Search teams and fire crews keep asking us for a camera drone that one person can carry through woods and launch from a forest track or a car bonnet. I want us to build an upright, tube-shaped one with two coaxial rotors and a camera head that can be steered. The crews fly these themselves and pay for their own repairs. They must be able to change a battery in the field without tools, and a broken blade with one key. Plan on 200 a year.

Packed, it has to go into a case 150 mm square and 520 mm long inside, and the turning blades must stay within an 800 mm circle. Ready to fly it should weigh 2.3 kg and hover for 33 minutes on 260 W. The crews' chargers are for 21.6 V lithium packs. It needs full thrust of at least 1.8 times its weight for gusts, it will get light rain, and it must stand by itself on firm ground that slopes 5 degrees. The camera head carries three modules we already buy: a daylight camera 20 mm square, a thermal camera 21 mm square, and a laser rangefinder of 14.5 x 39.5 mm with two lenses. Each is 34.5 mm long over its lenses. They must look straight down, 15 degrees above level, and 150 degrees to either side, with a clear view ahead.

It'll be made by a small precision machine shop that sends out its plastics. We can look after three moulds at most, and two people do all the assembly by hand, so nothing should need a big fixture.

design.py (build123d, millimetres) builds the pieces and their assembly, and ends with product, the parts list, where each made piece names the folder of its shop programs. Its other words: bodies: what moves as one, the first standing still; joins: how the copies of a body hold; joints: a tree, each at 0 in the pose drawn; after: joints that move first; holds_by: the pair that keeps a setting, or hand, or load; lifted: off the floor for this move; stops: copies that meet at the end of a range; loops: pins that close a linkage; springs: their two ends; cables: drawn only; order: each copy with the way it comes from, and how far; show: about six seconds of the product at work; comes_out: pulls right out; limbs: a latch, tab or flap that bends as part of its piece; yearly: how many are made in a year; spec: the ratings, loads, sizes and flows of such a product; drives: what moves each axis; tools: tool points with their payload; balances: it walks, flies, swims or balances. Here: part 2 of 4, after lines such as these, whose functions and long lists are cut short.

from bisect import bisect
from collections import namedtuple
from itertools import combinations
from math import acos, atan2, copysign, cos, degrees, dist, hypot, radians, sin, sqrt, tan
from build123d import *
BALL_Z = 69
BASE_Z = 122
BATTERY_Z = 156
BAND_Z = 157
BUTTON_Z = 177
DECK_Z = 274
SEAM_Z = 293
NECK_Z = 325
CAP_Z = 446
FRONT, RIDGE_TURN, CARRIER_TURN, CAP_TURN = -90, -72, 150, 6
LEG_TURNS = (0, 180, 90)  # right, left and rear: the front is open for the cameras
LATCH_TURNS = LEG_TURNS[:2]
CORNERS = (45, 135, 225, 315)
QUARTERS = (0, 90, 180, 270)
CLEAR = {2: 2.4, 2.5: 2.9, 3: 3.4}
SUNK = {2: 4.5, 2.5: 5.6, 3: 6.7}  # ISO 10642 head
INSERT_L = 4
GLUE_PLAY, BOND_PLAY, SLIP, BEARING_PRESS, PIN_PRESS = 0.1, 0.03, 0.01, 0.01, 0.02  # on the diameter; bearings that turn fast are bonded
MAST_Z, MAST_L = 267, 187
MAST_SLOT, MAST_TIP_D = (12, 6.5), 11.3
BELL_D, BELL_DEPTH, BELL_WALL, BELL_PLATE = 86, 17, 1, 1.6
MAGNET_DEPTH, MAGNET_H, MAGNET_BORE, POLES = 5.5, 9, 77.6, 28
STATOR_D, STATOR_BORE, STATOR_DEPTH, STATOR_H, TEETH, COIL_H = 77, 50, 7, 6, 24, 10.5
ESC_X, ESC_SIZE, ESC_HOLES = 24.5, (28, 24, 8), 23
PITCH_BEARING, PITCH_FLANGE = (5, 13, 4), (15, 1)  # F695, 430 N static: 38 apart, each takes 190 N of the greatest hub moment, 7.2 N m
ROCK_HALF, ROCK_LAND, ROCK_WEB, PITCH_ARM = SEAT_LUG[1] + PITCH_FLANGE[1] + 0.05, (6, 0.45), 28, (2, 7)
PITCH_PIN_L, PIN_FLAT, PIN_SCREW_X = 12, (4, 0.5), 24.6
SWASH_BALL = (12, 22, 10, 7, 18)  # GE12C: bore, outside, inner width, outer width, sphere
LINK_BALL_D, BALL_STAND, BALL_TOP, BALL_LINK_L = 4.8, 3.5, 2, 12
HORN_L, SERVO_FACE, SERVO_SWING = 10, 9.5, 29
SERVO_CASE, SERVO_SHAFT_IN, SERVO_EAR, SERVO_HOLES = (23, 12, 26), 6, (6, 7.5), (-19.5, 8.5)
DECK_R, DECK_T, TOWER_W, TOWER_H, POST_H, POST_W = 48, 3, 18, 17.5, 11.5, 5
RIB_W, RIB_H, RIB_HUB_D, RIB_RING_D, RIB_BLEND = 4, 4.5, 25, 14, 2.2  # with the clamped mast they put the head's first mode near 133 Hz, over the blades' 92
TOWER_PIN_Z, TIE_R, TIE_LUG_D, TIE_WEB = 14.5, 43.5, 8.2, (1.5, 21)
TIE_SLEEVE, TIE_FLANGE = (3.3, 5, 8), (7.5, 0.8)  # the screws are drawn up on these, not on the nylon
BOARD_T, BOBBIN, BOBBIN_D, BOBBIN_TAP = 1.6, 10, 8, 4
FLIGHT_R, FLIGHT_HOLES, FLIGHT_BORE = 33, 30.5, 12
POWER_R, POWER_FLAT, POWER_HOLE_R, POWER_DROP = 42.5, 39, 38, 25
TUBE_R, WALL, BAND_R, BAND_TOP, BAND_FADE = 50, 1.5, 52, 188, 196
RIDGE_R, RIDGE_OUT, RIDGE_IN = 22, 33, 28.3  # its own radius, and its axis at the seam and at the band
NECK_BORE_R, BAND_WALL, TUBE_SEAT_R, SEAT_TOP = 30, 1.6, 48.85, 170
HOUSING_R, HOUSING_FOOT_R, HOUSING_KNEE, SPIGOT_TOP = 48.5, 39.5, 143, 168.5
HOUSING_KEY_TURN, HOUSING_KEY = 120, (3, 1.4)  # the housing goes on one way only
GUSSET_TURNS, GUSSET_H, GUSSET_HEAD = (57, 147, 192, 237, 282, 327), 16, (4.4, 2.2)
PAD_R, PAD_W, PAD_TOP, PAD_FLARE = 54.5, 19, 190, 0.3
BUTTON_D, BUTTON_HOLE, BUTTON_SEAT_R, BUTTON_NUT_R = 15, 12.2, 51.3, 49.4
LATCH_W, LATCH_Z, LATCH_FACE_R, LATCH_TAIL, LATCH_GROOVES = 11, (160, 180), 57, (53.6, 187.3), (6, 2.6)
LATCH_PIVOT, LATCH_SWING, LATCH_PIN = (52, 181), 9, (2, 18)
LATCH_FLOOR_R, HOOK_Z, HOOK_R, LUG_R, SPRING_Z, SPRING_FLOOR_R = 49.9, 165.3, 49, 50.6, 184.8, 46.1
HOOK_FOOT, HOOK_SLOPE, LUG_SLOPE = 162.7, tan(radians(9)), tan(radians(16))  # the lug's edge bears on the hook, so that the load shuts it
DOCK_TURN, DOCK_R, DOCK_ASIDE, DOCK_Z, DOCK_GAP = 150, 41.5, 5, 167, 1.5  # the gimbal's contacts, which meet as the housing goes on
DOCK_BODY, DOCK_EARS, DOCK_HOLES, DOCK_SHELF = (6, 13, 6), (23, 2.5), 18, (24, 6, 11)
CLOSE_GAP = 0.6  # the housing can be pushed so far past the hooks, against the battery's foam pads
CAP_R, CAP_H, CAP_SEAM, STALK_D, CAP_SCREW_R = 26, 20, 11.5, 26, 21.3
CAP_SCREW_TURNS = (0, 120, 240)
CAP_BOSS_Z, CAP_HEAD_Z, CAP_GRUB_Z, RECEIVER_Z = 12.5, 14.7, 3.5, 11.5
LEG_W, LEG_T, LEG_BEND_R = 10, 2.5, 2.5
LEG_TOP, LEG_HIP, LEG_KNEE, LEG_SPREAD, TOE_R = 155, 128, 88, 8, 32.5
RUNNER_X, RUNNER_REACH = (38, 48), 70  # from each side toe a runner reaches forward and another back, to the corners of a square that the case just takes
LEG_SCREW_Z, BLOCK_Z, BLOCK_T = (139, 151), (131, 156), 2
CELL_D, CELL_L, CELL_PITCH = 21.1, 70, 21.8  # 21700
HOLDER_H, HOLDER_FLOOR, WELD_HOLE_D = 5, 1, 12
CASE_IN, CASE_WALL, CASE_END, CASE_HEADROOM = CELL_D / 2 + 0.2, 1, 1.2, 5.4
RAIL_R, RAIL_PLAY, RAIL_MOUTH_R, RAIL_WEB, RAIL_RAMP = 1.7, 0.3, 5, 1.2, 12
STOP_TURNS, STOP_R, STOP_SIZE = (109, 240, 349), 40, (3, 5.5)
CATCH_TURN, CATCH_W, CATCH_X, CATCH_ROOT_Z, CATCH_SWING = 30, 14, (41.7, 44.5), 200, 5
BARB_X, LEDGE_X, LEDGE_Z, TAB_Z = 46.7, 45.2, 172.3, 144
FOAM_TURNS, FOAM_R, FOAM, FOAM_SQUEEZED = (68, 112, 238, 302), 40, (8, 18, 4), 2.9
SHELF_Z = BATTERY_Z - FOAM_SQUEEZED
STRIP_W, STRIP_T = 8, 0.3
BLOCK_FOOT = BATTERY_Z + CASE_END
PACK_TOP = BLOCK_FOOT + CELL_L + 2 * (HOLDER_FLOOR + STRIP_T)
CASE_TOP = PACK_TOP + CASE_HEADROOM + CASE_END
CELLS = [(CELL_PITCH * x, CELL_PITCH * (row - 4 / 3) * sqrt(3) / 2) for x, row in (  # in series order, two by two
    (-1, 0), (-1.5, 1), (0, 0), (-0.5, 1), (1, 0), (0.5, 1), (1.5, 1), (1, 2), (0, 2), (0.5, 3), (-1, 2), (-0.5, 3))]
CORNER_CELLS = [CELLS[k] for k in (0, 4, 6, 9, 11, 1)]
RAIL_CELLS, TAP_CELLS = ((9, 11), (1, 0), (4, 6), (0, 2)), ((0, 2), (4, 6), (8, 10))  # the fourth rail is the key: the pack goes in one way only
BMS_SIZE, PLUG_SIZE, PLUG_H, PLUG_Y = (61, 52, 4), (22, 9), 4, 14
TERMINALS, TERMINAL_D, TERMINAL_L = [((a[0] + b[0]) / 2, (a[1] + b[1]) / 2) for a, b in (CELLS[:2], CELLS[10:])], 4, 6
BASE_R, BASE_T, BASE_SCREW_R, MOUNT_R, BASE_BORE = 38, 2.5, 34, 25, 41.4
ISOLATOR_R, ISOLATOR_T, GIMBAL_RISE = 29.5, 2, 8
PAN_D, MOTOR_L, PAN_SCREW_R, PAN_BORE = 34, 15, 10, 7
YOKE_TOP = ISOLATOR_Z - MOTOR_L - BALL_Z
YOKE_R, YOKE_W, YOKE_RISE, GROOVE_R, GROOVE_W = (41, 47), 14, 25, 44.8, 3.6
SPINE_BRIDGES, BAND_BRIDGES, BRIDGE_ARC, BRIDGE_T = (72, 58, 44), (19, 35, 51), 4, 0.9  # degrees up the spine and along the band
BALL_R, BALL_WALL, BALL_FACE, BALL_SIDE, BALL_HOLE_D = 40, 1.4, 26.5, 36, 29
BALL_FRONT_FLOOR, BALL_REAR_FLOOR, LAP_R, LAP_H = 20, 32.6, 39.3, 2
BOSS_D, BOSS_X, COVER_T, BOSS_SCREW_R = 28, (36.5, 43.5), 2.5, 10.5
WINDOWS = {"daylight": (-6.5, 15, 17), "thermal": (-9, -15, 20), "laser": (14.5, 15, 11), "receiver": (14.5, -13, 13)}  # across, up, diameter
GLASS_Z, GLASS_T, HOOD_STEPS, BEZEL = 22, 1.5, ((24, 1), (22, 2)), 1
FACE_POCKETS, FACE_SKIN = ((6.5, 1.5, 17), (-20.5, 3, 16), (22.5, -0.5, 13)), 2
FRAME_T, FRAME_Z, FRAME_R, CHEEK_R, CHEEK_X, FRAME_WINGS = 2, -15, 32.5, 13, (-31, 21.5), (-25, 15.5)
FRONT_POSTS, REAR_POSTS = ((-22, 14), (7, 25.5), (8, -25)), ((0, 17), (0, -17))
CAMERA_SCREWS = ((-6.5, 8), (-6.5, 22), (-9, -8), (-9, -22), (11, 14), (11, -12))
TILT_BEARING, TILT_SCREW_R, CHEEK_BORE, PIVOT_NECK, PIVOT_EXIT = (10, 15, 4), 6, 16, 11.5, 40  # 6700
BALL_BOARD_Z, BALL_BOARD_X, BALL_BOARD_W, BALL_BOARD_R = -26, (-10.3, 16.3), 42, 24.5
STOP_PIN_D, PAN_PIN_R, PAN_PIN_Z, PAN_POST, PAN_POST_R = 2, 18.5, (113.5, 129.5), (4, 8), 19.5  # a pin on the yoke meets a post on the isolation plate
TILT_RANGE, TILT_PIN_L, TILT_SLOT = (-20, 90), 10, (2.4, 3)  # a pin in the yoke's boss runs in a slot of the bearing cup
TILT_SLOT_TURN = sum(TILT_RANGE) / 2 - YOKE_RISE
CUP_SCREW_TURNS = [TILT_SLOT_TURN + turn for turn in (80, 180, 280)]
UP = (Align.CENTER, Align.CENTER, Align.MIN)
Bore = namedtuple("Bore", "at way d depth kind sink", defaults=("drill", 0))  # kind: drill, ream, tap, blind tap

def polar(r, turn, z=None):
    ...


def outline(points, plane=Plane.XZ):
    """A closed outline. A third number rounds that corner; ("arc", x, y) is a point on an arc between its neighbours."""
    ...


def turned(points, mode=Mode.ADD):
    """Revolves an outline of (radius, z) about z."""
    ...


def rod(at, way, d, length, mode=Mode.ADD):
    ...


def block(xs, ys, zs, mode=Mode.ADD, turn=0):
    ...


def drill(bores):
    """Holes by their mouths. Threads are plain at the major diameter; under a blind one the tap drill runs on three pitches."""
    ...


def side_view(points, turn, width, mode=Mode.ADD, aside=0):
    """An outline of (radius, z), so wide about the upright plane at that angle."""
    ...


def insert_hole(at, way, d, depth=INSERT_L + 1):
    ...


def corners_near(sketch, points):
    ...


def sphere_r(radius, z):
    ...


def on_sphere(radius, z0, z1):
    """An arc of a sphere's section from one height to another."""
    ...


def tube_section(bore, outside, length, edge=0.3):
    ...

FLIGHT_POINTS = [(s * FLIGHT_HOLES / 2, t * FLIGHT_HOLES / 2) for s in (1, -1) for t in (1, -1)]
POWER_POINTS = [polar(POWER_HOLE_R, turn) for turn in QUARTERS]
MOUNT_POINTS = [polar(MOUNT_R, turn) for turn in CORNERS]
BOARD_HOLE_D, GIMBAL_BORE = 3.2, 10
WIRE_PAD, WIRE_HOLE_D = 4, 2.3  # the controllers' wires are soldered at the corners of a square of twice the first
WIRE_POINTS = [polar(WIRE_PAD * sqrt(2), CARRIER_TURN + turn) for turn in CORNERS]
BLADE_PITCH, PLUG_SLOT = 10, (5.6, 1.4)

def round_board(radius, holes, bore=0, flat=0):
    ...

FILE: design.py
def make_flight_board():
    return round_board(FLIGHT_R, FLIGHT_POINTS, FLIGHT_BORE)


def make_power_board():
    with BuildPart() as board:
        add(round_board(POWER_R, POWER_POINTS, flat=POWER_FLAT))
        with BuildSketch():
            with Locations(*WIRE_POINTS):
                Circle(WIRE_HOLE_D / 2)
            with Locations(*[(s * BLADE_PITCH / 2, PLUG_Y) for s in (1, -1)]):
                SlotOverall(*PLUG_SLOT, rotation=90)
        extrude(amount=BOARD_T, mode=Mode.SUBTRACT)
    return board.part


def make_gimbal_board():
    return round_board(ISOLATOR_R, MOUNT_POINTS, GIMBAL_BORE)


def make_ball_board():
    with BuildPart() as board:
        with BuildSketch():
            with Locations((sum(BALL_BOARD_X) / 2, 0)):
                RectangleRounded(BALL_BOARD_X[1] - BALL_BOARD_X[0], BALL_BOARD_W, 1)
            Circle(BALL_BOARD_R, mode=Mode.INTERSECT)
            with Locations(*REAR_POSTS):
                Circle(1.1, mode=Mode.SUBTRACT)
        extrude(amount=BOARD_T)
    return board.part


# ================================================================ covers; the tube, shoulder cover and lower housing have their origin on the axis, at the feet's level
def ridge(radius, z0, z1, mode):
    """The leaning round that makes the ridge, between two heights."""
    lean = (RIDGE_OUT - RIDGE_IN) / (SEAM_Z - BAND_FADE)
    with BuildSketch(Plane.XY.offset(z0), mode=Mode.PRIVATE) as foot:
        with Locations(polar(RIDGE_IN + lean * (z0 - BAND_FADE), RIDGE_TURN)):
            Circle(radius)
    way = Vector(polar(lean, RIDGE_TURN, 1))
    extrude(foot.sketch, (z1 - z0) * way.length, dir=way.normalized(), mode=mode)


def valley(cells, out):
    """The point so far to the right of the middle of the line between two cells."""
    a, b = (Vector(CELLS[k]) for k in cells)
    return tuple((a + b) / 2 + (b - a).normalized().cross(Vector(0, 0, 1)) * out)[:2]


def dock_shelf(z, way, outer):
    """A shelf for one half of the dock, which stands on it at z; the leads are laid in from the open side."""
    width, thick, slot = DOCK_SHELF
    inner = DOCK_R - DOCK_BODY[0] / 2 - 0.3
    with BuildSketch(Plane.XY.offset(z).rotated((0, 0, DOCK_TURN)), mode=Mode.PRIVATE) as plan:
        Circle(outer)
        with Locations((inner, DOCK_ASIDE)):
            Rectangle(outer, width, align=(Align.MIN, Align.CENTER), mode=Mode.INTERSECT)
            Rectangle(2 * DOCK_BODY[0], slot, mode=Mode.SUBTRACT)
    extrude(plan.sketch, way * thick)
    for x, y in DOCK_POINTS:
        insert_hole((x, y, z), (0, 0, way), 2)


LUG_TOP = DECK_Z - DECK_T - RIB_H
LUG_Z = LUG_TOP - TIE_SLEEVE[2] + TIE_FLANGE[1]
RAILS = [valley(cells, CASE_IN + CASE_WALL) for cells in RAIL_CELLS]
DOCK_POINTS = [tuple(Vector(DOCK_R, DOCK_ASIDE + s * DOCK_HOLES / 2).rotate(Axis.Z, DOCK_TURN))[:2] for s in (1, -1)]
SOCKET_SEAT, PLUG_SEAT = DOCK_Z + DOCK_BODY[2], DOCK_Z - DOCK_GAP - DOCK_BODY[2]
LATCH_PIN_HOLES = [Bore(tuple(Vector(LATCH_PIVOT[0], -PAD_W / 2 - PAD_FLARE, LATCH_PIVOT[1]).rotate(Axis.Z, turn)), polar(1, turn + 90, 0), LATCH_PIN[0] - 0.05, PAD_W + 2 * PAD_FLARE)
                   for turn in LATCH_TURNS]


def make_body_tube():
    inner, hollow, wall, side = TUBE_R - WALL, BAND_R - BAND_WALL, TUBE_R - WALL / 2, LATCH_W / 2 + 0.35
    face = lambda r, turn, w, top: outline([(-w, BAND_Z), (w, BAND_Z), (w, top), (-w, top)], Plane.YZ.rotated((0, 0, turn)).offset(r))
    with BuildPart() as tube:
        turned([(0, BAND_Z), (BAND_R, BAND_Z), (BAND_R, BAND_TOP + 1, 8), (TUBE_R, BAND_FADE - 1, 8), (TUBE_R, SEAM_Z - 0.4), (TUBE_R - 0.4, SEAM_Z), (0, SEAM_Z)])
        ridge(RIDGE_R, BAND_TOP, SEAM_Z, Mode.ADD)
        for turn in LATCH_TURNS:
            loft([face(inner, turn, PAD_W / 2 + PAD_FLARE, BAND_FADE), face(PAD_R, turn, PAD_W / 2, PAD_TOP)])
        turned([(0, BAND_Z), (TUBE_SEAT_R + 0.6, BAND_Z), (TUBE_SEAT_R, BAND_Z + 1), (TUBE_SEAT_R, SEAT_TOP), (hollow, SEAT_TOP + 1.5), (hollow, BAND_TOP + 0.5), (inner, BAND_FADE - 2),
                (inner, SEAM_Z), (0, SEAM_Z)], Mode.SUBTRACT)
        ridge(RIDGE_R - WALL, BAND_FADE + 4, SEAM_Z, Mode.SUBTRACT)
        block((inner - 1, HOUSING_R + HOUSING_KEY[1] + 0.4), (-HOUSING_KEY[0] / 2 - 0.3, HOUSING_KEY[0] / 2 + 0.3), (BAND_Z, SEAT_TOP), Mode.SUBTRACT, HOUSING_KEY_TURN)
        for turn in LATCH_TURNS:
            block((inner, hollow + 0.6), (-side - 1.6, side + 1.6), (SEAT_TOP, PAD_TOP + 1), turn=turn)
            rod(polar(SPRING_FLOOR_R - 1, turn, SPRING_Z), polar(1, turn, 0), SPRING_D + 3, 4)
            block((LATCH_FLOOR_R, PAD_R), (-side, side), (HOOK_FOOT - 0.4, LATCH_TAIL[1] + 0.7), Mode.SUBTRACT, turn)
            block((inner - 1, LUG_R + 0.35), (-side, side), (BAND_Z, SPIGOT_TOP + CLOSE_GAP + 0.2), Mode.SUBTRACT, turn)  # way for the housing's lug
            rod(polar(SPRING_FLOOR_R, turn, SPRING_Z), polar(1, turn, 0), SPRING_D + 0.6, 5, Mode.SUBTRACT)
        drill(LATCH_PIN_HOLES)
        block((inner - 1, hollow + 0.6), (-9, 9), (SEAT_TOP - 0.5, BAND_TOP - 1), turn=FRONT)
        block((inner - 1, BUTTON_NUT_R), (-9, 9), (SEAT_TOP - 0.5, BAND_TOP - 1), Mode.SUBTRACT, FRONT)  # flat for the button's nut
        rod(polar(BUTTON_SEAT_R, FRONT, BUTTON_Z), polar(1, FRONT, 0), BUTTON_D + 1, 2, Mode.SUBTRACT)
        rod(polar(BUTTON_SEAT_R, FRONT, BUTTON_Z), polar(-1, FRONT, 0), BUTTON_HOLE, 4, Mode.SUBTRACT)
        for turn in CORNERS:  # lugs under the servo frame, each on two webs
            half, nose = TIE_LUG_D / 2 + TIE_WEB[0], TIE_R - TIE_LUG_D / 2
            block((nose, wall), (-half, half), (LUG_Z, LUG_TOP), turn=turn)
            for s in (1, -1):
                side_view([(nose, LUG_Z), (inner - 0.5, LUG_Z - TIE_WEB[1]), (wall, LUG_Z - TIE_WEB[1]), (wall, LUG_Z)], turn, TIE_WEB[0], aside=s * (half - TIE_WEB[0] / 2))
            rod(polar(TIE_R, turn, LUG_Z), (0, 0, 1), TIE_SLEEVE[1] + 0.2, TIE_SLEEVE[2], Mode.SUBTRACT)
        for x, y in RAILS:  # the battery's rails, which begin in a ramp and a point
            r, foot = hypot(x, y), SEAT_TOP + RAIL_RAMP
            side_view([(TUBE_SEAT_R + 0.2, SEAT_TOP), (hollow + 0.5, SEAT_TOP), (hollow + 0.5, BAND_TOP), (wall, BAND_FADE), (wall, CASE_TOP), (r, CASE_TOP), (r, foot)], degrees(atan2(y, x)), RAIL_WEB)
            with Locations((x, y, foot)):
                Cone(0.4, RAIL_R, 5, align=UP)
            rod((x, y, foot + 5), (0, 0, 1), 2 * RAIL_R, CASE_TOP - foot - 5)
        for turn in STOP_TURNS:  # its stops
            side_view([(STOP_R, CASE_TOP), (wall, CASE_TOP), (wall, CASE_TOP + STOP_SIZE[1]), (inner - 3, CASE_TOP + STOP_SIZE[1]), (STOP_R, CASE_TOP + 2)], turn, STOP_SIZE[0])
        block((LEDGE_X, hollow + 0.3), (-CATCH_W / 2, CATCH_W / 2), (SEAT_TOP - 0.4, LEDGE_Z), turn=CATCH_TURN)  # and the ledge for its catch
        dock_shelf(SOCKET_SEAT, 1, hollow + 0.5)
    return tube.part


def make_shoulder_cover():
    inner, lap = TUBE_R - WALL, 4
    outside = [(0, SEAM_Z), (TUBE_R - 0.4, SEAM_Z), (TUBE_R, SEAM_Z + 0.4), (TUBE_R, 298, 4), (41.2, 305.5, 7), (38.4, NECK_Z, 6), (0, NECK_Z)]
    room = [(0, SEAM_Z - lap), (inner - 1.6, SEAM_Z - lap), (inner - 1.6, 298.3), (39.5, 304.6, 8), (36.9, NECK_Z - WALL, 4.4), (0, NECK_Z - WALL)]
    horn = [(0, SEAM_Z), (RIDGE_R, SEAM_Z), (RIDGE_R, 297.5, 4), (15, 305, 8), (13.2, NECK_Z - 2.5, 9), (0, NECK_Z - 2.5)]
    horn_room = [(0, SEAM_Z - lap), (RIDGE_R - WALL, SEAM_Z - lap), (RIDGE_R - WALL, 296.8), (13.3, 304.2, 9), (11.6, NECK_Z - 4.3, 7.4), (0, NECK_Z - 4.3)]
    at_ridge = Pos(polar(RIDGE_OUT, RIDGE_TURN, 0)) * Rot(0, 0, RIDGE_TURN + 180)
    ridge_axis = Axis(at_ridge.position, (0, 0, 1))
    with BuildPart() as cover:
        turned(outside)
        revolve(at_ridge * outline(horn), ridge_axis)
        rod((0, 0, SEAM_Z), (0, 0, -1), 2 * (inner - 0.2), lap)
        turned(room, Mode.SUBTRACT)
        revolve(at_ridge * outline(horn_room), ridge_axis, mode=Mode.SUBTRACT)
        rod((0, 0, NECK_Z), (0, 0, -1), 2 * NECK_BORE_R, WALL + 1, Mode.SUBTRACT)
        for turn in CORNERS:  # posts down to the servo frame
            rod(polar(TIE_R, turn, DECK_Z), (0, 0, 1), 7.6, 298.6 - DECK_Z)
            insert_hole(polar(TIE_R, turn, DECK_Z), (0, 0, 1), 3, INSERT_L + 2)
    return cover.part


def make_lower_housing():
    inner, ledge, stop, edge = HOUSING_R - WALL, BASE_Z + BASE_T, BAND_Z - CLOSE_GAP, HOOK_Z - (LUG_R - HOOK_R) * HOOK_SLOPE
    with BuildPart() as housing:
        turned([(BASE_R + 0.2, BASE_Z), (HOUSING_FOOT_R, BASE_Z), ("arc", 46.2, 131.5), (HOUSING_R, HOUSING_KNEE), (HOUSING_R, SPIGOT_TOP - 0.6), (HOUSING_R - 0.6, SPIGOT_TOP),
                (inner + 0.4, SPIGOT_TOP), (inner, SPIGOT_TOP - 0.4), (inner, HOUSING_KNEE), ("arc", 44.8, 132.8), (HOUSING_FOOT_R + 1, ledge + 2), (BASE_SCREW_R, ledge + 2),
                (BASE_SCREW_R, ledge), (BASE_R + 0.2, ledge)])
        for turn in GUSSET_TURNS:  # these meet the tube's rim in a hard landing
            gusset = [(HOUSING_R - 0.5, BAND_Z - GUSSET_H), (HOUSING_R + 0.3, BAND_Z - GUSSET_H), (HOUSING_R + 1.3, BAND_Z - 4), (BAND_R - 0.8, stop), (HOUSING_R - 0.5, stop)]
            side_view(gusset, turn, 1.6)
            head = polar(BAND_R - 0.7, turn, stop - GUSSET_HEAD[0] / 2 + 0.1)
            rod(head, polar(-1, turn, 0), GUSSET_HEAD[0] - 0.4, BAND_R - HOUSING_R)
            rod(head, polar(-1, turn, 0), GUSSET_HEAD[1], 2.5, Mode.SUBTRACT)
        side_view([(HOUSING_R - 0.5, stop), (HOUSING_R + HOUSING_KEY[1], stop), (HOUSING_R + HOUSING_KEY[1], SPIGOT_TOP - 3), (HOUSING_R - 0.5, SPIGOT_TOP - 0.6)], HOUSING_KEY_TURN, HOUSING_KEY[0])
        dock_shelf(PLUG_SEAT, -1, inner + 0.5)
        for turn in FOAM_TURNS:  # ribs and shelves for the battery's foam pads
            nose = FOAM_R - FOAM[0]
            side_view([(HOUSING_FOOT_R, ledge + 1), (44.5, 131.5), (inner + 0.5, HOUSING_KNEE), (inner + 0.5, SHELF_Z), (nose, SHELF_Z), (nose, SHELF_Z - WALL), (HOUSING_FOOT_R, HOUSING_KNEE)], turn, 1.6)
            block((nose, FOAM_R), (-FOAM[1] / 2, FOAM[1] / 2), (SHELF_Z - WALL, SHELF_Z), turn=turn)
        for turn in LEG_TURNS:
            block((HOUSING_R - 5.5, HOUSING_R + LEG_T + BLOCK_T), (-7.5, 7.5), (BLOCK_Z[0], BATTERY_Z - 1), turn=turn)
            block((HOUSING_R - 1, HOUSING_R + LEG_T + BLOCK_T), (-7.5, 7.5), (BLOCK_Z[0], stop), turn=turn)
            block((HOUSING_R, PAD_R), (-LEG_W / 2 - 0.2, LEG_W / 2 + 0.2), (BLOCK_Z[0], BAND_Z), Mode.SUBTRACT, turn)
            for z in LEG_SCREW_Z:
                insert_hole(polar(HOUSING_R, turn, z), polar(-1, turn, 0), 2.5, INSERT_L + 0.5)
        for turn in LATCH_TURNS:  # undercut lugs for the latches
            root = HOUSING_R - 0.6
            lug = [(root, edge + (LUG_R - root) * LUG_SLOPE), (LUG_R, edge), (LUG_R, edge + 0.7), (HOUSING_R - 0.2, SPIGOT_TOP), (root, SPIGOT_TOP)]
            side_view(lug, turn, LATCH_W)
        for turn in QUARTERS:  # bosses for the base plate
            rod(polar(BASE_SCREW_R, turn + 22.5, ledge), (0, 0, 1), 7, INSERT_L + 2.5)
            insert_hole(polar(BASE_SCREW_R, turn + 22.5, ledge), (0, 0, 1), 2.5, INSERT_L + 1.5)
    return housing.part


LATCH_BACK = LATCH_PIVOT[0] + (LATCH_FLOOR_R - LATCH_PIVOT[0] + (LATCH_TAIL[1] - LATCH_PIVOT[1]) * sin(radians(LATCH_SWING))) / cos(radians(LATCH_SWING))
LATCH_BORE = Bore((0, -LATCH_W / 2, 0), (0, 1, 0), LATCH_PIN[0] + 0.15, LATCH_W)


def make_latch():
    """It hangs from its origin. All that stands proud lies below the pin, so a hand round the band presses it shut; it opens only when its lip is lifted."""
    r, z = LATCH_PIVOT
    side = [(PAD_R + 1.2, LATCH_Z[0]), (LATCH_FACE_R, LATCH_Z[0], 0.4), (LATCH_FACE_R, LATCH_Z[1], 0.8), (PAD_R - 0.3, z), (LATCH_TAIL[0], z + 2), LATCH_TAIL, (LATCH_BACK, LATCH_TAIL[1]),
            (LATCH_BACK, z + 1.8), (r - 1.9, z + 1), (r - 1.9, z - 1), (LUG_R + 0.4, z - 3), (LUG_R + 0.4, HOOK_Z - (LUG_R + 0.4 - HOOK_R) * HOOK_SLOPE), (HOOK_R, HOOK_Z), (HOOK_R, HOOK_Z - 0.8),
            (LUG_R + 0.2, HOOK_FOOT), (PAD_R, HOOK_FOOT), (PAD_R, LATCH_Z[0] + 1.4)]
    with BuildPart() as latch:
        side_view([(p[0] - r, p[1] - z, *p[2:]) for p in side], 0, LATCH_W)
        with Locations((LATCH_FACE_R - r, 0, sum(LATCH_Z) / 2 - z)):
            with Locations(*[(0, 0, LATCH_GROOVES[1] * (k - (LATCH_GROOVES[0] - 1) / 2)) for k in range(LATCH_GROOVES[0])]):
                Box(0.8, LATCH_W, 1, mode=Mode.SUBTRACT)
        rod((LATCH_BACK - r, 0, SPRING_Z - z), (-1, 0, 0), 2, 1.2)  # holds the spring's end
        drill([LATCH_BORE])
    return latch.part


SPRING_D, SPRING_WIRE, SPRING_L, SPRING_FREE = 3.6, 0.5, LATCH_BACK - SPRING_FLOOR_R, 6.2


def make_latch_spring():
    with BuildPart() as spring:
        Cylinder(SPRING_D / 2, SPRING_L, align=UP)
        Cylinder(SPRING_D / 2 - SPRING_WIRE, SPRING_L, align=UP, mode=Mode.SUBTRACT)
    return spring.part


def make_cap_base():
    socket, top = MAST_TIP_D / 2 + 0.1, MAST_Z + MAST_L - CAP_Z
    with BuildPart() as base:
        turned([(socket + 0.5, 0), (STALK_D / 2, 0), (STALK_D / 2, 7.2, 2), (CAP_R, 7.8, 3.4), (CAP_R, CAP_SEAM), (CAP_R - 1.5, CAP_SEAM), (CAP_R - 1.5, CAP_BOSS_Z),
                (17.3, CAP_BOSS_Z), (17.3, RECEIVER_Z), (15, RECEIVER_Z), (15, 9.5), (4, 9.5), (4, top), (socket, top), (socket, 0.5)])
        for turn in CAP_SCREW_TURNS:
            insert_hole(polar(CAP_SCREW_R, turn, CAP_BOSS_Z), (0, 0, -1), 2, 3.6)
        insert_hole((STALK_D / 2, 0, CAP_GRUB_Z), (-1, 0, 0), 3, STALK_D / 2 - socket - 1.5)
        rod((STALK_D / 2, 0, CAP_GRUB_Z), (-1, 0, 0), CLEAR[3], STALK_D / 2, Mode.SUBTRACT)
    return base.part


def make_cap_lid():
    with BuildPart() as lid:
        turned([(CAP_R - 1.3, CAP_SEAM), (CAP_R, CAP_SEAM), (CAP_R, CAP_H - 1.6, 5.5), (10, CAP_H, 60), (0, CAP_H), (0, CAP_H - 1.4), (10, CAP_H - 1.4), (CAP_R - 1.3, CAP_H - 2.9, 4)])
        for turn in CAP_SCREW_TURNS:
            rod(polar(CAP_SCREW_R, turn, CAP_BOSS_Z), (0, 0, 1), 6.4, 4.2)
            rod(polar(CAP_SCREW_R - 0.6, turn, CAP_HEAD_Z), (0, 0, 1), 5.6, 3.2)
            rod(polar(CAP_SCREW_R, turn, CAP_HEAD_Z), (0, 0, 1), 4.4, 6, Mode.SUBTRACT)
            rod(polar(CAP_SCREW_R, turn, CAP_HEAD_Z), (0, 0, -1), CLEAR[2], 3, Mode.SUBTRACT)
    return lid.part


# ================================================================ legs
LEG_X = HOUSING_R + LEG_T / 2
LEG_PATH = [(LEG_X, LEG_TOP), (LEG_X, LEG_HIP), (LEG_X + LEG_SPREAD, LEG_KNEE), (LEG_X + LEG_SPREAD, LEG_T / 2), (TOE_R, LEG_T / 2)]  # middle of the strip
LEG_CORNER_R = 2
LEG_BORES = [Bore((HOUSING_R + LEG_T, 0, z), (-1, 0, 0), CLEAR[2.5], LEG_T) for z in LEG_SCREW_Z]


def make_leg():
    with BuildPart() as leg:
        with BuildSketch(Plane.XZ):
            with BuildLine():
                FilletPolyline(*LEG_PATH, radius=LEG_BEND_R + LEG_T / 2)
            trace(line_width=LEG_T)
        extrude(amount=LEG_W / 2, both=True)
        fillet(leg.edges().filter_by(Axis.Z).group_by(Axis.X)[0], LEG_CORNER_R)
        drill(LEG_BORES)
    return leg.part


def make_side_leg():
    inner, outer, end = *RUNNER_X, RUNNER_REACH
    ends = [(end - LEG_W, -end), (end, -end), (end, end), (end - LEG_W, end)]
    with BuildPart() as leg:
        add(make_leg())
        with BuildSketch() as runners:
            Polygon(*ends[:2], (outer, 0), *ends[2:], (inner, 0), align=None)
            fillet(corners_near(runners, ends), LEG_CORNER_R)
        extrude(amount=LEG_T)
    return leg.part


def make_leg_block():
    with BuildPart() as plate:
        with BuildSketch():
            RectangleRounded(BLOCK_Z[1] - BLOCK_Z[0], LEG_W, 1)
            with Locations(*[(z - sum(BLOCK_Z) / 2, 0) for z in LEG_SCREW_Z]):
                Circle(CLEAR[2.5] / 2, mode=Mode.SUBTRACT)
        extrude(amount=BLOCK_T)
    return plate.part


# ================================================================ battery
def neighbours(cells):
    return [(a, b) for a, b in combinations(cells, 2) if dist(a, b) < CELL_PITCH + 0.1]


def strips(pairs, width):
    """Adds a strip with round ends between each pair of points to the open sketch."""
    for a, b in pairs:
        with Locations(((a[0] + b[0]) / 2, (a[1] + b[1]) / 2)):
            SlotCenterToCenter(dist(a, b), width, rotation=degrees(atan2(b[1] - a[1], b[0] - a[0])))


TAPS = [valley(cells, -3.5) for cells in TAP_CELLS]


def pack_plan(out, turn=0):
    """The outline that lies so far outside the middles of the outer cells."""
    with BuildSketch(Plane.XY.rotated((0, 0, turn)), mode=Mode.PRIVATE) as plan:
        Polygon(*CORNER_CELLS, align=None)
        offset(amount=out)
    return plan.sketch


def make_cell_holder():
    both_ways = lambda points: {(round(s * x, 3), round(y, 3)) for x, y in points for s in (1, -1)}  # the upper holder is turned over
    with BuildPart() as holder:
        extrude(pack_plan(CASE_IN - 3.5), HOLDER_H)
        with BuildSketch(Plane.XY.offset(HOLDER_FLOOR)):
            with Locations(*CELLS):
                Circle(CASE_IN)
            strips(neighbours(CELLS), STRIP_W + 1)
        extrude(amount=HOLDER_H, mode=Mode.SUBTRACT)
        extrude(pack_plan(CASE_IN - 0.25), HOLDER_FLOOR)
        with BuildSketch():
            with Locations(*CELLS):
                Circle(WELD_HOLE_D / 2)  # the welder's way in
            with Locations(*sorted(both_ways(RAILS))):
                Circle(RAIL_R + RAIL_PLAY + CASE_WALL + 0.25)
            with Locations(*[(-x, y) for x, y in TERMINALS]):
                Circle(TERMINAL_D / 2 + 0.5)
            with Locations(*[(-x, y) for x, y in TAPS]):
                Circle(0.9)
        extrude(amount=HOLDER_H, mode=Mode.SUBTRACT)
    return holder.part


def grooves(more, mode):
    """The ways for the tube's rails, with a funnel at the top, and so much wider."""
    r, mouth = RAIL_R + RAIL_PLAY + more, RAIL_MOUTH_R + more
    for x, y in RAILS:
        at = Rot(0, 0, -CATCH_TURN) * Pos(x, y, 0)
        section = [(0, BLOCK_FOOT), (r, BLOCK_FOOT), (r, PACK_TOP), (mouth, CASE_TOP), (0, CASE_TOP)]
        revolve(at * outline(section), Axis(at.position, (0, 0, 1)), mode=mode)

def make_battery_case():
    """Its catch lies along x. Pinched toward the tab on the floor, the catch leaves the tube's ledge, and the same grip draws the pack."""
    flat, (x0, x1), barb = -CELLS[0][1] + CASE_IN + CASE_WALL, CATCH_X, LEDGE_Z + 0.3
    with BuildPart(mode=Mode.PRIVATE) as room:
        extrude(Pos(0, 0, BLOCK_FOOT) * pack_plan(CASE_IN, -CATCH_TURN), CASE_TOP - CASE_END - BLOCK_FOOT)
        grooves(CASE_WALL + 0.1, Mode.SUBTRACT)
    with BuildPart() as case:
        extrude(Pos(0, 0, BLOCK_FOOT) * pack_plan(CASE_IN + CASE_WALL, -CATCH_TURN), CASE_TOP - BLOCK_FOOT)
        chamfer(case.edges().group_by(Axis.Z)[-1], 0.8)
        grooves(0, Mode.SUBTRACT)
        add(room.part, mode=Mode.SUBTRACT)
        block((-PLUG_SIZE[0] / 2 - 0.2, PLUG_SIZE[0] / 2 + 0.2), (PLUG_Y - PLUG_SIZE[1] / 2 - 0.2, PLUG_Y + PLUG_SIZE[1] / 2 + 0.2), (PACK_TOP, CASE_TOP), Mode.SUBTRACT, -CATCH_TURN)
        side_view([(flat - 0.5, CATCH_ROOT_Z + 1), (x0, CATCH_ROOT_Z + 1, 2), (x0, TAB_Z, 0.6), (x1 + 1, TAB_Z, 0.6), (x1 + 1, TAB_Z + 2), (x1, TAB_Z + 3), (x1, barb), (BARB_X, barb), (BARB_X, barb + 0.8),
                   (x1, barb + 6.5), (x1, CATCH_ROOT_Z + 4), (flat - 0.5, CATCH_ROOT_Z + 16)], 0, CATCH_W)
    return case.part


def make_battery_floor():
    with BuildPart() as floor:
        extrude(pack_plan(CASE_IN + CASE_WALL), CASE_END)
        for x, y in RAILS:
            rod((x, y, 0), (0, 0, 1), 2 * (RAIL_R + RAIL_PLAY), CASE_END, Mode.SUBTRACT)
        for x, y in CORNER_CELLS[::2]:  # these locate it in the holder
            rod((x, y, CASE_END), (0, 0, 1), WELD_HOLE_D - 0.4, HOLDER_FLOOR - 0.2)
        x, drop = CATCH_X[0] - 2, TAB_Z - BATTERY_Z
        side_view([(x - 5, 0), (x - 2.5, -3), (x - 2.5, drop, 0.6), (x + 1, drop, 0.6), (x + 1, drop + 2), (x, drop + 3), (x, 0)], CATCH_TURN + 180, CATCH_W)
    return floor.part


def lying(cells):
    """The place of a link on the pack: midway between the two of its cells that are furthest apart, with x along them."""
    a, b = max(combinations(cells, 2), key=lambda pair: round(dist(*pair), 3))
    return Pos((a[0] + b[0]) / 2, (a[1] + b[1]) / 2) * Rot(0, 0, degrees(atan2(b[1] - a[1], b[0] - a[0])))


def cell_link(cells):
    """A copper strip, welded to the ends of these cells."""
    cells = [tuple((lying(cells).inverse() * Pos(c)).position)[:2] for c in cells]
    pairs = neighbours(cells)
    if len(pairs) == 5:  # a rhombus needs no diagonal
        pairs = [p for p in pairs if any(sum(c in q for q in pairs) == 2 for c in p)]
    with BuildPart() as link:
        with BuildSketch():
            strips(pairs, STRIP_W)
        extrude(amount=STRIP_T)
    return link.part


def make_end_link():
    return cell_link(CELLS[0:2])


def make_square_link():
    return cell_link(CELLS[0:4])


def make_corner_link():
    return cell_link(CELLS[6:10])


# ================================================================ gimbal
BASE_POINTS = [polar(BASE_SCREW_R, turn + 22.5) for turn in QUARTERS]
BASE_HOLES = [Bore((*p, 0), (0, 0, 1), CLEAR[2.5], BASE_T, sink=SUNK[2.5]) for p in BASE_POINTS] + [Bore((*p, 0), (0, 0, 1), CLEAR[3], BASE_T, sink=SUNK[3]) for p in MOUNT_POINTS]
PAN_POINTS = [polar(PAN_SCREW_R, turn) for turn in CORNERS]


def make_base_plate():
    with BuildPart() as plate:
        with BuildSketch():
            Circle(BASE_R)
            Circle(BASE_BORE / 2, mode=Mode.SUBTRACT)
        extrude(amount=BASE_T)
        drill(BASE_HOLES)
    return plate.part


def make_isolation_plate():
    with BuildPart() as plate:
        with BuildSketch():
            Circle(ISOLATOR_R)
            Circle(GIMBAL_BORE / 2, mode=Mode.SUBTRACT)
            with Locations(*[polar(19, turn) for turn in QUARTERS[:3]]):
                Circle(6.5, mode=Mode.SUBTRACT)
            with Locations(polar(PAN_POST_R, FRONT)):
                Circle(CLEAR[2] / 2, mode=Mode.SUBTRACT)
            with Locations(*MOUNT_POINTS):
                Circle(CLEAR[3] / 2, mode=Mode.SUBTRACT)
            with Locations(*PAN_POINTS):
                Circle(CLEAR[2.5] / 2, mode=Mode.SUBTRACT)
        extrude(amount=ISOLATOR_T)
    return plate.part


def make_yoke():
    """About the ball's centre. A band runs behind the ball from boss to boss, and a spine from it up to the pan motor."""
    band = Plane.XY.rotated((YOKE_RISE, 0, 0))
    across = Plane((0, 0, 0), x_dir=band.x_dir, z_dir=-band.y_dir)
    up_spine = Plane((0, 0, 0), x_dir=band.y_dir, z_dir=-band.z_dir)
    section = lambda r0, r1, w, r: [(r0, -w / 2), (r1, -w / 2, r), (r1, w / 2, r), (r0, w / 2)]
    groove = section(YOKE_R[0] - 1, GROOVE_R, GROOVE_W, 1)
    bridge = [corner[:2] for corner in section(YOKE_R[0], YOKE_R[0] + BRIDGE_T, GROOVE_W + 1, 0)]
    with BuildPart() as yoke:
        revolve(outline(section(*YOKE_R, YOKE_W, 2.5), across), Axis((0, 0, 0), band.z_dir), 180)
        Box(2 * BOSS_X[1], 4 * BALL_R, 4 * BALL_R, mode=Mode.INTERSECT)
        revolve(outline(section(YOKE_R[0], YOKE_R[1] + 0.5, YOKE_W + 2, 2.5), up_spine), Axis.X, 80 - YOKE_RISE)
        rod((0, 0, YOKE_TOP), (0, 0, -1), PAN_D, YOKE_TOP - YOKE_R[0] + 0.2)
        rod((0, PAN_PIN_R, YOKE_TOP), (0, 0, -1), STOP_PIN_D + 3.6, YOKE_TOP - YOKE_R[0] - 1)
        for s in (1, -1):
            rod((s * BOSS_X[0], 0, 0), (s, 0, 0), BOSS_D, BOSS_X[1] - BOSS_X[0])
        revolve(outline(groove, across).rotate(Axis((0, 0, 0), band.z_dir), 90), Axis((0, 0, 0), band.z_dir), 72, mode=Mode.SUBTRACT)  # the cable's groove
        revolve(outline(groove, up_spine), Axis.X, 88 - YOKE_RISE, mode=Mode.SUBTRACT)
        rod(band.from_local_coords((-3, YOKE_R[0] - 1, 3)), band.y_dir, 9.6, GROOVE_R - YOKE_R[0] + 0.6, Mode.SUBTRACT)
        for up in SPINE_BRIDGES:  # bridges keep the cable in its groove, off the ball
            revolve(outline(bridge, up_spine).rotate(Axis.X, up - YOKE_RISE - BRIDGE_ARC / 2), Axis.X, BRIDGE_ARC)
        for turn in BAND_BRIDGES:
            revolve(outline(bridge, across).rotate(Axis((0, 0, 0), band.z_dir), 90 + turn - BRIDGE_ARC / 2), Axis((0, 0, 0), band.z_dir), BRIDGE_ARC)
        rod((-PIVOT_EXIT, 0, 0), band.y_dir, 4.4, 17, Mode.SUBTRACT)
        rod((0, 0, YOKE_TOP), (0, 0, -1), PAN_BORE + 2, YOKE_TOP - BALL_R + 0.5, Mode.SUBTRACT)
        for x, y in PAN_POINTS:
            rod((x, y, YOKE_TOP), (0, 0, -1), CLEAR[2.5], 5, Mode.SUBTRACT)
            rod((x, y, YOKE_TOP - 4.5), (0, 0, -1), 5.2, 8, Mode.SUBTRACT)
        rod((-BOSS_X[1], 0, 0), (1, 0, 0), PIVOT_NECK + 0.1, 8, Mode.SUBTRACT)
        rod((BOSS_X[1], 0, 0), (-1, 0, 0), 14, 8, Mode.SUBTRACT)
        rod((0, PAN_PIN_R, PAN_PIN_Z[0] - BALL_Z), (0, 0, 1), STOP_PIN_D + GLUE_PLAY, 8, Mode.SUBTRACT)
        rod(band.from_local_coords((-BOSS_X[1], -BOSS_SCREW_R, 0)), (1, 0, 0), STOP_PIN_D + GLUE_PLAY, 8, Mode.SUBTRACT)
        for turn in CORNERS:
            y, z = polar(BOSS_SCREW_R, turn + YOKE_RISE)
            insert_hole((-BOSS_X[1], y, z), (1, 0, 0), 2)
            rod((BOSS_X[1], y, z), (-1, 0, 0), CLEAR[2], 8, Mode.SUBTRACT)
    return yoke.part


def front_shell_section():
    outside = on_sphere(BALL_R, BALL_FACE, 0)
    inside = [(LAP_R, 0), (LAP_R, LAP_H), *on_sphere(BALL_R - BALL_WALL, LAP_H, BALL_FRONT_FLOOR), (0, BALL_FRONT_FLOOR)]
    return [(0, BALL_FACE), *outside], inside


def rear_shell_section():
    outside = [*on_sphere(BALL_R, -BALL_R, 0), (LAP_R - 0.05, 0), (LAP_R - 0.05, LAP_H - 0.2)]
    inside = [(BALL_R - BALL_WALL, LAP_H - 0.2), *on_sphere(BALL_R - BALL_WALL, 0, -BALL_REAR_FLOOR), (0, -BALL_REAR_FLOOR)]
    return outside, inside


def side_openings():
    """Flats and holes round the tilt axis of a ball shell."""
    Box(2 * BALL_SIDE, 3 * BALL_R, 3 * BALL_R, mode=Mode.INTERSECT)
    for s in (1, -1):
        rod((s * BALL_SIDE, 0, 0), (-s, 0, 0), BALL_HOLE_D, 3, Mode.SUBTRACT)


FRONT_TAPS = [Bore((*p, BALL_FRONT_FLOOR), (0, 0, 1), 2, 3.7, "blind tap") for p in FRONT_POSTS]
BEZELS = [Bore((x, y, BALL_FACE), (0, 0, -1), d, BEZEL, sink=d + 2 * BEZEL) for name, (x, y, d) in WINDOWS.items() if name != "thermal"]
REAR_SEAT_D, REAR_SEAT_Z, REAR_RECESS = 4.4, -BALL_REAR_FLOOR - 1.5, (26, 4)


def make_front_shell():
    """The ball's pieces have x across, y up and z along the line of sight."""
    with BuildPart() as shell:
        turned([p for part in front_shell_section() for p in part])
        side_openings()
        for x, y, d in WINDOWS.values():
            rod((x, y, GLASS_Z), (0, 0, 1), d, BALL_FACE, Mode.SUBTRACT)
            rod((x, y, GLASS_Z), (0, 0, -1), d - 2, 3, Mode.SUBTRACT)
        drill(BEZELS)
        for d, depth in HOOD_STEPS:
            rod((*WINDOWS["thermal"][:2], BALL_FACE), (0, 0, -1), d, depth, Mode.SUBTRACT)
        for x, y, d in FACE_POCKETS:
            rod((x, y, BALL_FACE - FACE_SKIN), (0, 0, -1), d, BALL_FACE - FACE_SKIN - BALL_FRONT_FLOOR, Mode.SUBTRACT)
        drill(FRONT_TAPS)
    return shell.part


def make_rear_shell():
    with BuildPart() as shell:
        turned([p for part in rear_shell_section() for p in part])
        side_openings()
        rod((0, 0, -BALL_REAR_FLOOR), (0, 0, -1), *REAR_RECESS, Mode.SUBTRACT)
        for p in REAR_POSTS:
            rod((*p, REAR_SEAT_Z), (0, 0, -1), REAR_SEAT_D, 6, Mode.SUBTRACT)
            rod((*p, REAR_SEAT_Z), (0, 0, 1), CLEAR[2], 2, Mode.SUBTRACT)
    return shell.part


FRAME_BACK = FRAME_Z - FRAME_T
FRAME_SLOT = ((-17, 0), (12, 7))
FRAME_PLAIN = [Bore((*p, FRAME_BACK), (0, 0, 1), CLEAR[2], FRAME_T) for p in FRONT_POSTS]
FRAME_SUNK = ([Bore((*p, FRAME_BACK), (0, 0, 1), CLEAR[2], FRAME_T, sink=SUNK[2]) for p in CAMERA_SCREWS]
              + [Bore((*p, FRAME_Z), (0, 0, -1), CLEAR[2], FRAME_T, sink=SUNK[2]) for p in REAR_POSTS])
CHEEK_HOLES = ([Bore((CHEEK_X[1], *polar(TILT_SCREW_R, turn)), (-1, 0, 0), CLEAR[2], FRAME_T) for turn in CORNERS]
               + [Bore((CHEEK_X[0], *polar(BOSS_SCREW_R, 90 - turn)), (1, 0, 0), 2, FRAME_T, "tap") for turn in CUP_SCREW_TURNS])


def make_camera_frame():
    left, right, middle = CHEEK_X[0] + FRAME_T / 2, CHEEK_X[1] - FRAME_T / 2, FRAME_Z - FRAME_T / 2
    with BuildPart() as frame:
        with BuildSketch(Plane.XZ):
            with BuildLine():
                FilletPolyline((left, 0), (left, middle), (right, middle), (right, 0), radius=1.5 * FRAME_T)
            trace(line_width=FRAME_T)
        extrude(amount=CHEEK_R, both=True)
        for x in (CHEEK_X[0], CHEEK_X[1] - FRAME_T):
            rod((x, 0, 0), (1, 0, 0), 2 * CHEEK_R, FRAME_T)
        with BuildSketch(Plane.XY.offset(FRAME_BACK)):
            Circle(FRAME_R)
            with Locations((sum(FRAME_WINGS) / 2, 0)):
                Rectangle(FRAME_WINGS[1] - FRAME_WINGS[0], 2 * FRAME_R - 5, mode=Mode.INTERSECT)
        extrude(amount=FRAME_T)
        with BuildSketch(Plane.XY.offset(FRAME_BACK)):
            with Locations(FRAME_SLOT[0]):
                SlotOverall(*FRAME_SLOT[1])  # the cables' way to the ball's board
        extrude(amount=FRAME_T, mode=Mode.SUBTRACT)
        rod((CHEEK_X[0], 0, 0), (1, 0, 0), CHEEK_BORE, FRAME_T, Mode.SUBTRACT)
        drill(FRAME_PLAIN + FRAME_SUNK + CHEEK_HOLES)
    return frame.part


TILT_SEAT_X = BOSS_X[0] - 0.4  # the bearing's outer face
TILT_CUP_H = TILT_SEAT_X + CHEEK_X[0]
TILT_CUP_HOLES = [b for turn in CUP_SCREW_TURNS for b in (
    Bore(polar(BOSS_SCREW_R, turn, TILT_CUP_H), (0, 0, -1), 4.2, 2.1), Bore(polar(BOSS_SCREW_R, turn, TILT_CUP_H), (0, 0, -1), CLEAR[2], TILT_CUP_H))]

TILT_SLOT_HALF = (TILT_RANGE[1] - TILT_RANGE[0]) / 2 - degrees((TILT_SLOT[0] - STOP_PIN_D) / 2 / BOSS_SCREW_R)


def tilt_cup_section():
    r, seat, top, pilot = BOSS_D / 2, (TILT_BEARING[1] - BEARING_PRESS) / 2, TILT_CUP_H, CHEEK_BORE / 2 - 0.1
    outside = [(r - 0.3, top), (r, top - 0.3), (r, 0), (pilot, 0), (pilot, -1.2), (pilot - 0.3, -1.5)]
    inside = [(seat - 0.8, -1.5), (seat - 0.8, TILT_CUP_H - TILT_BEARING[2]), (seat, TILT_CUP_H - TILT_BEARING[2]), (seat, top - 0.3), (seat + 0.3, top)]
    return outside, inside


def make_tilt_bearing_cup():
    with BuildPart() as cup:
        turned([p for part in tilt_cup_section() for p in part])
        with BuildSketch(Plane.XY.offset(TILT_CUP_H)):
            with BuildLine():
                way = CenterArc((0, 0), BOSS_SCREW_R, TILT_SLOT_TURN - TILT_SLOT_HALF, 2 * TILT_SLOT_HALF)
            SlotArc(way, TILT_SLOT[0])
        extrude(amount=-TILT_SLOT[1], mode=Mode.SUBTRACT)
        drill(TILT_CUP_HOLES)
    return cup.part


COVER_FACE = [(0, COVER_T), (BOSS_D / 2 - 0.8, COVER_T), (BOSS_D / 2, COVER_T - 0.8), (BOSS_D / 2, 0)]
COVER_HOLES = [Bore(polar(BOSS_SCREW_R, turn, COVER_T), (0, 0, -1), CLEAR[2], COVER_T, sink=SUNK[2]) for turn in CORNERS]
COVER_PILOT = [(6.9, 0), (6.9, -1.2), (6.6, -1.5), (0, -1.5)]
PIVOT_R, PIVOT_L = (TILT_BEARING[0] - SLIP) / 2, BOSS_X[1] - TILT_SEAT_X + TILT_BEARING[2]
PIVOT_SHAFT = [(PIVOT_NECK / 2, 0), (PIVOT_NECK / 2, TILT_BEARING[2] - PIVOT_L), (PIVOT_R, TILT_BEARING[2] - PIVOT_L), (PIVOT_R, 0.4 - PIVOT_L), (PIVOT_R - 0.4, -PIVOT_L)]
PIVOT_BORE = 7
PIVOT_SIDE_HOLE = Bore((PIVOT_NECK / 2, 0, PIVOT_EXIT - BOSS_X[1]), (-1, 0, 0), 5, 4)


def make_boss_cover():
    with BuildPart() as cover:
        turned(COVER_FACE + COVER_PILOT)
        drill(COVER_HOLES)
    return cover.part


def make_tilt_pivot():
    with BuildPart() as pivot:
        turned(COVER_FACE + PIVOT_SHAFT + [(PIVOT_BORE / 2, -PIVOT_L), (PIVOT_BORE / 2, 0), (0, 0)])
        drill([*COVER_HOLES, PIVOT_SIDE_HOLE])
    return pivot.part


# ================================================================ bought parts
HEX_KEY = {2: 1.5, 2.5: 2, 3: 2.5}
GROMMET_WALL, GROMMET_LIP = 0.7, 0.7


def screw(standard, d, length):
    """The origin is under the head (on top of a countersunk head or a set screw), and the shank points to -z."""
    tip = [(0, -length), (0.38 * d, -length), (d / 2, 0.12 * d - length)]
    if standard == "ISO4762":
        r = {2: 1.9, 2.5: 2.25, 3: 2.75}[d]
        head, top, key = [(d / 2, 0), (r, 0), (r, 0.9 * d), (r - 0.09 * d, d), (0, d)], d, HEX_KEY[d]
    elif standard == "ISO7380":
        r, top = {2.5: (2.35, 1.4), 3: (2.85, 1.65)}[d]
        head, key = [(d / 2, 0), (r, 0), (r, 0.25), ("arc", 0.78 * r, 0.66 * top), (0.45 * r, top), (0, top)], HEX_KEY[d] - 0.5
    elif standard == "ISO10642":
        head, top, key = [(d / 2, (d - SUNK[d]) / 2), (SUNK[d] / 2, 0), (0, 0)], 0, max(HEX_KEY[d] - 0.5, 1.3)
    else:
        head, top, key = [(d / 2, 0), (0, 0)], 0, d / 2
    with BuildPart() as part:
        turned(tip + head)
        with BuildSketch(Plane.XY.offset(top)):
            RegularPolygon(key / 2, 6, major_radius=False)
        extrude(amount=-0.42 * d, mode=Mode.SUBTRACT)
    return part.part


def shoulder_screw(shoulder_d, shoulder_l, d, thread_l, head_d):
    end = shoulder_l + thread_l
    with BuildPart() as part:
        turned([(0, -end), (d / 2 - 0.3, -end), (d / 2, 0.3 - end), (d / 2, -shoulder_l), (shoulder_d / 2, -shoulder_l), (shoulder_d / 2, 0),
                (head_d / 2, 0), (head_d / 2, 1.2), (head_d / 2 - 0.3, 1.5), (0, 1.5)])
        with BuildSketch(Plane.XY.offset(1.5)):
            RegularPolygon(shoulder_d / 4 + 0.25, 6, major_radius=False)
        extrude(amount=-1.3, mode=Mode.SUBTRACT)
    return part.part


def ring(bore, outside, height, z=0):
    with BuildPart() as part:
        rod((0, 0, z), (0, 0, 1), outside, height)
        rod((0, 0, z), (0, 0, 1), bore, height, Mode.SUBTRACT)
    return part.part


def pin(d, length, z=0):
    with BuildPart() as part:
        rod((0, 0, z), (0, 0, 1), d, length)
        chamfer(part.edges().filter_by(GeomType.CIRCLE), d / 10)
    return part.part


def flanged_sleeve(bore, outside, length, flange):
    """The flange lies on z = 0."""
    with BuildPart() as part:
        turned([(bore / 2, 0), (flange[0] / 2, 0), (flange[0] / 2, flange[1]), (outside / 2, flange[1]), (outside / 2, length - 0.3), (outside / 2 - 0.3, length), (bore / 2, length)])
    return part.part


def make_pitch_pin():
    middle = PIN_SCREW_X - ROCK_HALF + PITCH_BEARING[2]
    with BuildPart() as part:
        add(pin(PITCH_BEARING[0] - SLIP, PITCH_PIN_L))
        block((-3, 3), (PITCH_BEARING[0] / 2 - PIN_FLAT[1], 3), (middle - PIN_FLAT[0] / 2, middle + PIN_FLAT[0] / 2), Mode.SUBTRACT)
        rod((0, 0, PITCH_PIN_L), (0, 0, -1), 2.5, 4, Mode.SUBTRACT)
    return part.part


def grommet(size, sheet):
    """Lines a round or oval hole in a sheet that lies on z = 0."""
    oval = lambda more: SlotOverall(size[0] + more, size[1] + more) if size[0] > size[1] else Circle((size[0] + more) / 2)
    with BuildPart() as part:
        for more, z, height in ((0, 0, sheet), (2 * GROMMET_LIP, sheet, GROMMET_LIP), (2 * GROMMET_LIP, -GROMMET_LIP, GROMMET_LIP)):
            with BuildSketch(Plane.XY.offset(z)):
                oval(more)
            extrude(amount=height)
        with BuildSketch():
            oval(-2 * GROMMET_WALL)
        extrude(amount=2 * sheet + GROMMET_LIP, both=True, mode=Mode.SUBTRACT)
    return part.part


def spacer(d, length, across, deep, stud=0, sides=6):
    """Stands on z = 0; tapped at the top, and tapped or with a stud at the foot."""
    with BuildPart() as part:
        with BuildSketch():
            RegularPolygon(across / 2, sides, major_radius=False) if sides else Circle(across / 2)
        extrude(amount=length)
        rod((0, 0, length), (0, 0, -1), d, deep, Mode.SUBTRACT)
        rod((0, 0, 0), (0, 0, -1), d, stud) if stud else rod((0, 0, 0), (0, 0, 1), d, deep, Mode.SUBTRACT)
    return part.part


def race_d(size):
    return size[0] + 0.32 * (size[1] - size[0])


def inner_ring(size):
    return ring(size[0], race_d(size), size[2])


def outer_ring(size, flange=None):
    with BuildPart() as part:
        turned(tube_section(race_d(size) + 0.1, size[1], size[2], 0.15))
        if flange:
            turned([(size[1] / 2 - 0.3, size[2] - flange[1]), (flange[0] / 2, size[2] - flange[1]), (flange[0] / 2, size[2]), (size[1] / 2 - 0.3, size[2])])
            rod((0, 0, size[2]), (0, 0, -1), size[1] - 1.6, 0.3, Mode.SUBTRACT)  # the shield lies below the face
    return part.part


def make_swash_ball():
    bore, _, wide, _, sphere = SWASH_BALL
    with BuildPart() as ball:
        turned([(bore / 2, -wide / 2), *on_sphere(sphere / 2, -wide / 2, wide / 2), (bore / 2, wide / 2)])
    return ball.part


def make_swash_race():
    _, outside, _, wide, sphere = SWASH_BALL
    with BuildPart() as race:
        turned([(outside / 2, -wide / 2), *on_sphere(sphere / 2 + 0.02, -wide / 2, wide / 2), (outside / 2, wide / 2)])
    return race.part


def make_link_ball():
    neck = -sphere_r(LINK_BALL_D / 2, 1.45)
    with BuildPart() as ball:
        turned([(1.03, -BALL_STAND), (1.9, -BALL_STAND), (1.9, 0.5 - BALL_STAND), (1.45, 1 - BALL_STAND), *on_sphere(LINK_BALL_D / 2, neck, BALL_TOP), (1.03, BALL_TOP)])
    return ball.part


def make_ball_link():
    with BuildPart() as link:
        turned([(3.6, -1.2), *on_sphere(LINK_BALL_D / 2 + 0.02, -1.2, 1.2), (3.6, 1.2)])
        block((3, 5), (-1.6, 1.6), (-1.2, 1.2))
        rod((4, 0, 0), (1, 0, 0), 4, BALL_LINK_L - 4)
        rod((BALL_LINK_L, 0, 0), (-1, 0, 0), 2, 6.6, Mode.SUBTRACT)
    return link.part


def make_stator():
    yoke, shoe = STATOR_BORE / 2 + 2.5, STATOR_D / 2 - 1.2
    with BuildPart() as stator:
        with BuildSketch(Plane.XY.offset(STATOR_DEPTH)):
            Circle(STATOR_D / 2)
            Circle(shoe, mode=Mode.SUBTRACT)
            with PolarLocations(shoe, TEETH, 180 / TEETH):
                Rectangle(4, 2, mode=Mode.SUBTRACT)
            with PolarLocations((yoke + shoe) / 2, TEETH):
                Rectangle(shoe - yoke + 1, 3.6)
            Circle(yoke)
            Circle(STATOR_BORE / 2, mode=Mode.SUBTRACT)
        extrude(amount=STATOR_H)
        with BuildSketch(Plane.XY.offset(STATOR_DEPTH + STATOR_H / 2)):
            with PolarLocations((yoke + shoe) / 2, TEETH):
                Trapezoid(7.8, shoe - yoke - 1.4, 85, rotation=90)  # the coils
        extrude(amount=COIL_H / 2, both=True)
    return stator.part


def make_magnet_ring():
    outside = BELL_D / 2 - BELL_WALL - GLUE_PLAY / 2
    with BuildPart() as rotor:
        with BuildSketch(Plane.XY.offset(MAGNET_DEPTH)):
            Circle(outside)
            Circle(MAGNET_BORE / 2, mode=Mode.SUBTRACT)
            with PolarLocations(MAGNET_BORE / 2, POLES):
                Rectangle(3.6, 1.6, mode=Mode.SUBTRACT)
        extrude(amount=MAGNET_H)
    return rotor.part


BULLETS, BULLET_SIZE, SIGNAL_AT, SIGNAL_SIZE = ((17.5, 3), (21.5, 3)), (3.4, 5), (18, -3), (4, 2.8, 4)  # along the carrier, and up from its middle


def make_bullet_plug():
    with BuildPart() as plug:
        rod((0, 0, 0), (0, 0, 1), *BULLET_SIZE)
        rod((0, 0, 0), (0, 0, -1), 2, 5)
    return plug.part


def make_signal_plug():
    with BuildPart() as plug:
        Box(*SIGNAL_SIZE)
    return plug.part


def make_dock(pins=False):
    with BuildPart() as dock:
        Box(*DOCK_BODY, align=UP)
        with BuildSketch():
            SlotOverall(DOCK_EARS[0], DOCK_BODY[0], rotation=90)
        extrude(amount=DOCK_EARS[1])
        with GridLocations(1, DOCK_HOLES, 1, 2):
            Cylinder(CLEAR[2] / 2, DOCK_EARS[1], align=UP, mode=Mode.SUBTRACT)
        if pins:  # drawn as fitted: they are 1 longer when free
            with Locations((0, 0, DOCK_BODY[2])), GridLocations(2.54, 2.54, 2, 5):
                Cylinder(0.45, DOCK_GAP, align=UP)
    return dock.part


def make_speed_controller():
    length, width, height = ESC_SIZE
    with BuildPart() as esc:
        Box(length, width, height, align=UP)
        for y in (-9, -6, 6, 9):
            block((-2, length / 2), (y - 0.8, y + 0.8), (height - 3, height), Mode.SUBTRACT)  # fins
        for s in (1, -1):
            block((s * (ESC_HOLES / 2 - 2.4), s * length / 2), (-2.4, 2.4), (2, height), Mode.SUBTRACT)
            rod((s * ESC_HOLES / 2, 0, 0), (0, 0, 1), CLEAR[2], 2, Mode.SUBTRACT)
        for x, up in BULLETS:
            rod((x - ESC_X, -up, height), (0, 0, -1), 2, 5.5, Mode.SUBTRACT)
        with Locations((SIGNAL_AT[0] - ESC_X, -SIGNAL_AT[1], height)):
            Box(*SIGNAL_SIZE, mode=Mode.SUBTRACT)
    return esc.part


SPLINE_D, SPLINE_H = 5, 4


def make_servo_case():
    length, width, height = SERVO_CASE
    with BuildPart() as case:
        block((SERVO_SHAFT_IN - length, SERVO_SHAFT_IN), (-width / 2, width / 2), (-height, 0))
        fillet(case.edges().filter_by(Axis.Z), 1)
        block((SERVO_HOLES[0] - 2, SERVO_HOLES[1] + 2), (-4.5, 4.5), (-SERVO_EAR[1], -SERVO_EAR[0]))
        for x in SERVO_HOLES:
            rod((x, 0, -SERVO_EAR[1]), (0, 0, 1), 2.2, 2, Mode.SUBTRACT)
        rod((0, 0, 0), (0, 0, -1), SPLINE_D + 0.04, 6, Mode.SUBTRACT)
    return case.part


def make_servo_output():
    with BuildPart() as output:
        rod((0, 0, SPLINE_H), (0, 0, -1), SPLINE_D, SPLINE_H + 5.98)
        rod((0, 0, SPLINE_H), (0, 0, -1), 2.5, 4.5, Mode.SUBTRACT)
    return output.part


HORN_TOP = SERVO_FACE - BALL_STAND


def make_servo_horn():
    with BuildPart() as horn:
        rod((0, 0, HORN_TOP), (0, 0, -1), 8, 4.5)
        with BuildSketch(Plane.XY.offset(HORN_TOP)):
            SlotCenterPoint((HORN_L / 2, 0), (HORN_L, 0), 5.6)
        extrude(amount=-3)
        rod((0, 0, SPLINE_H), (0, 0, -1), SPLINE_D, 3, Mode.SUBTRACT)
        rod((0, 0, HORN_TOP), (0, 0, -1), CLEAR[2.5], 3, Mode.SUBTRACT)
        rod((HORN_L, 0, HORN_TOP), (0, 0, -1), 2, 3, Mode.SUBTRACT)
    return horn.part


MOTOR_BASE_L, MOTOR_TAP = 6, 4.5
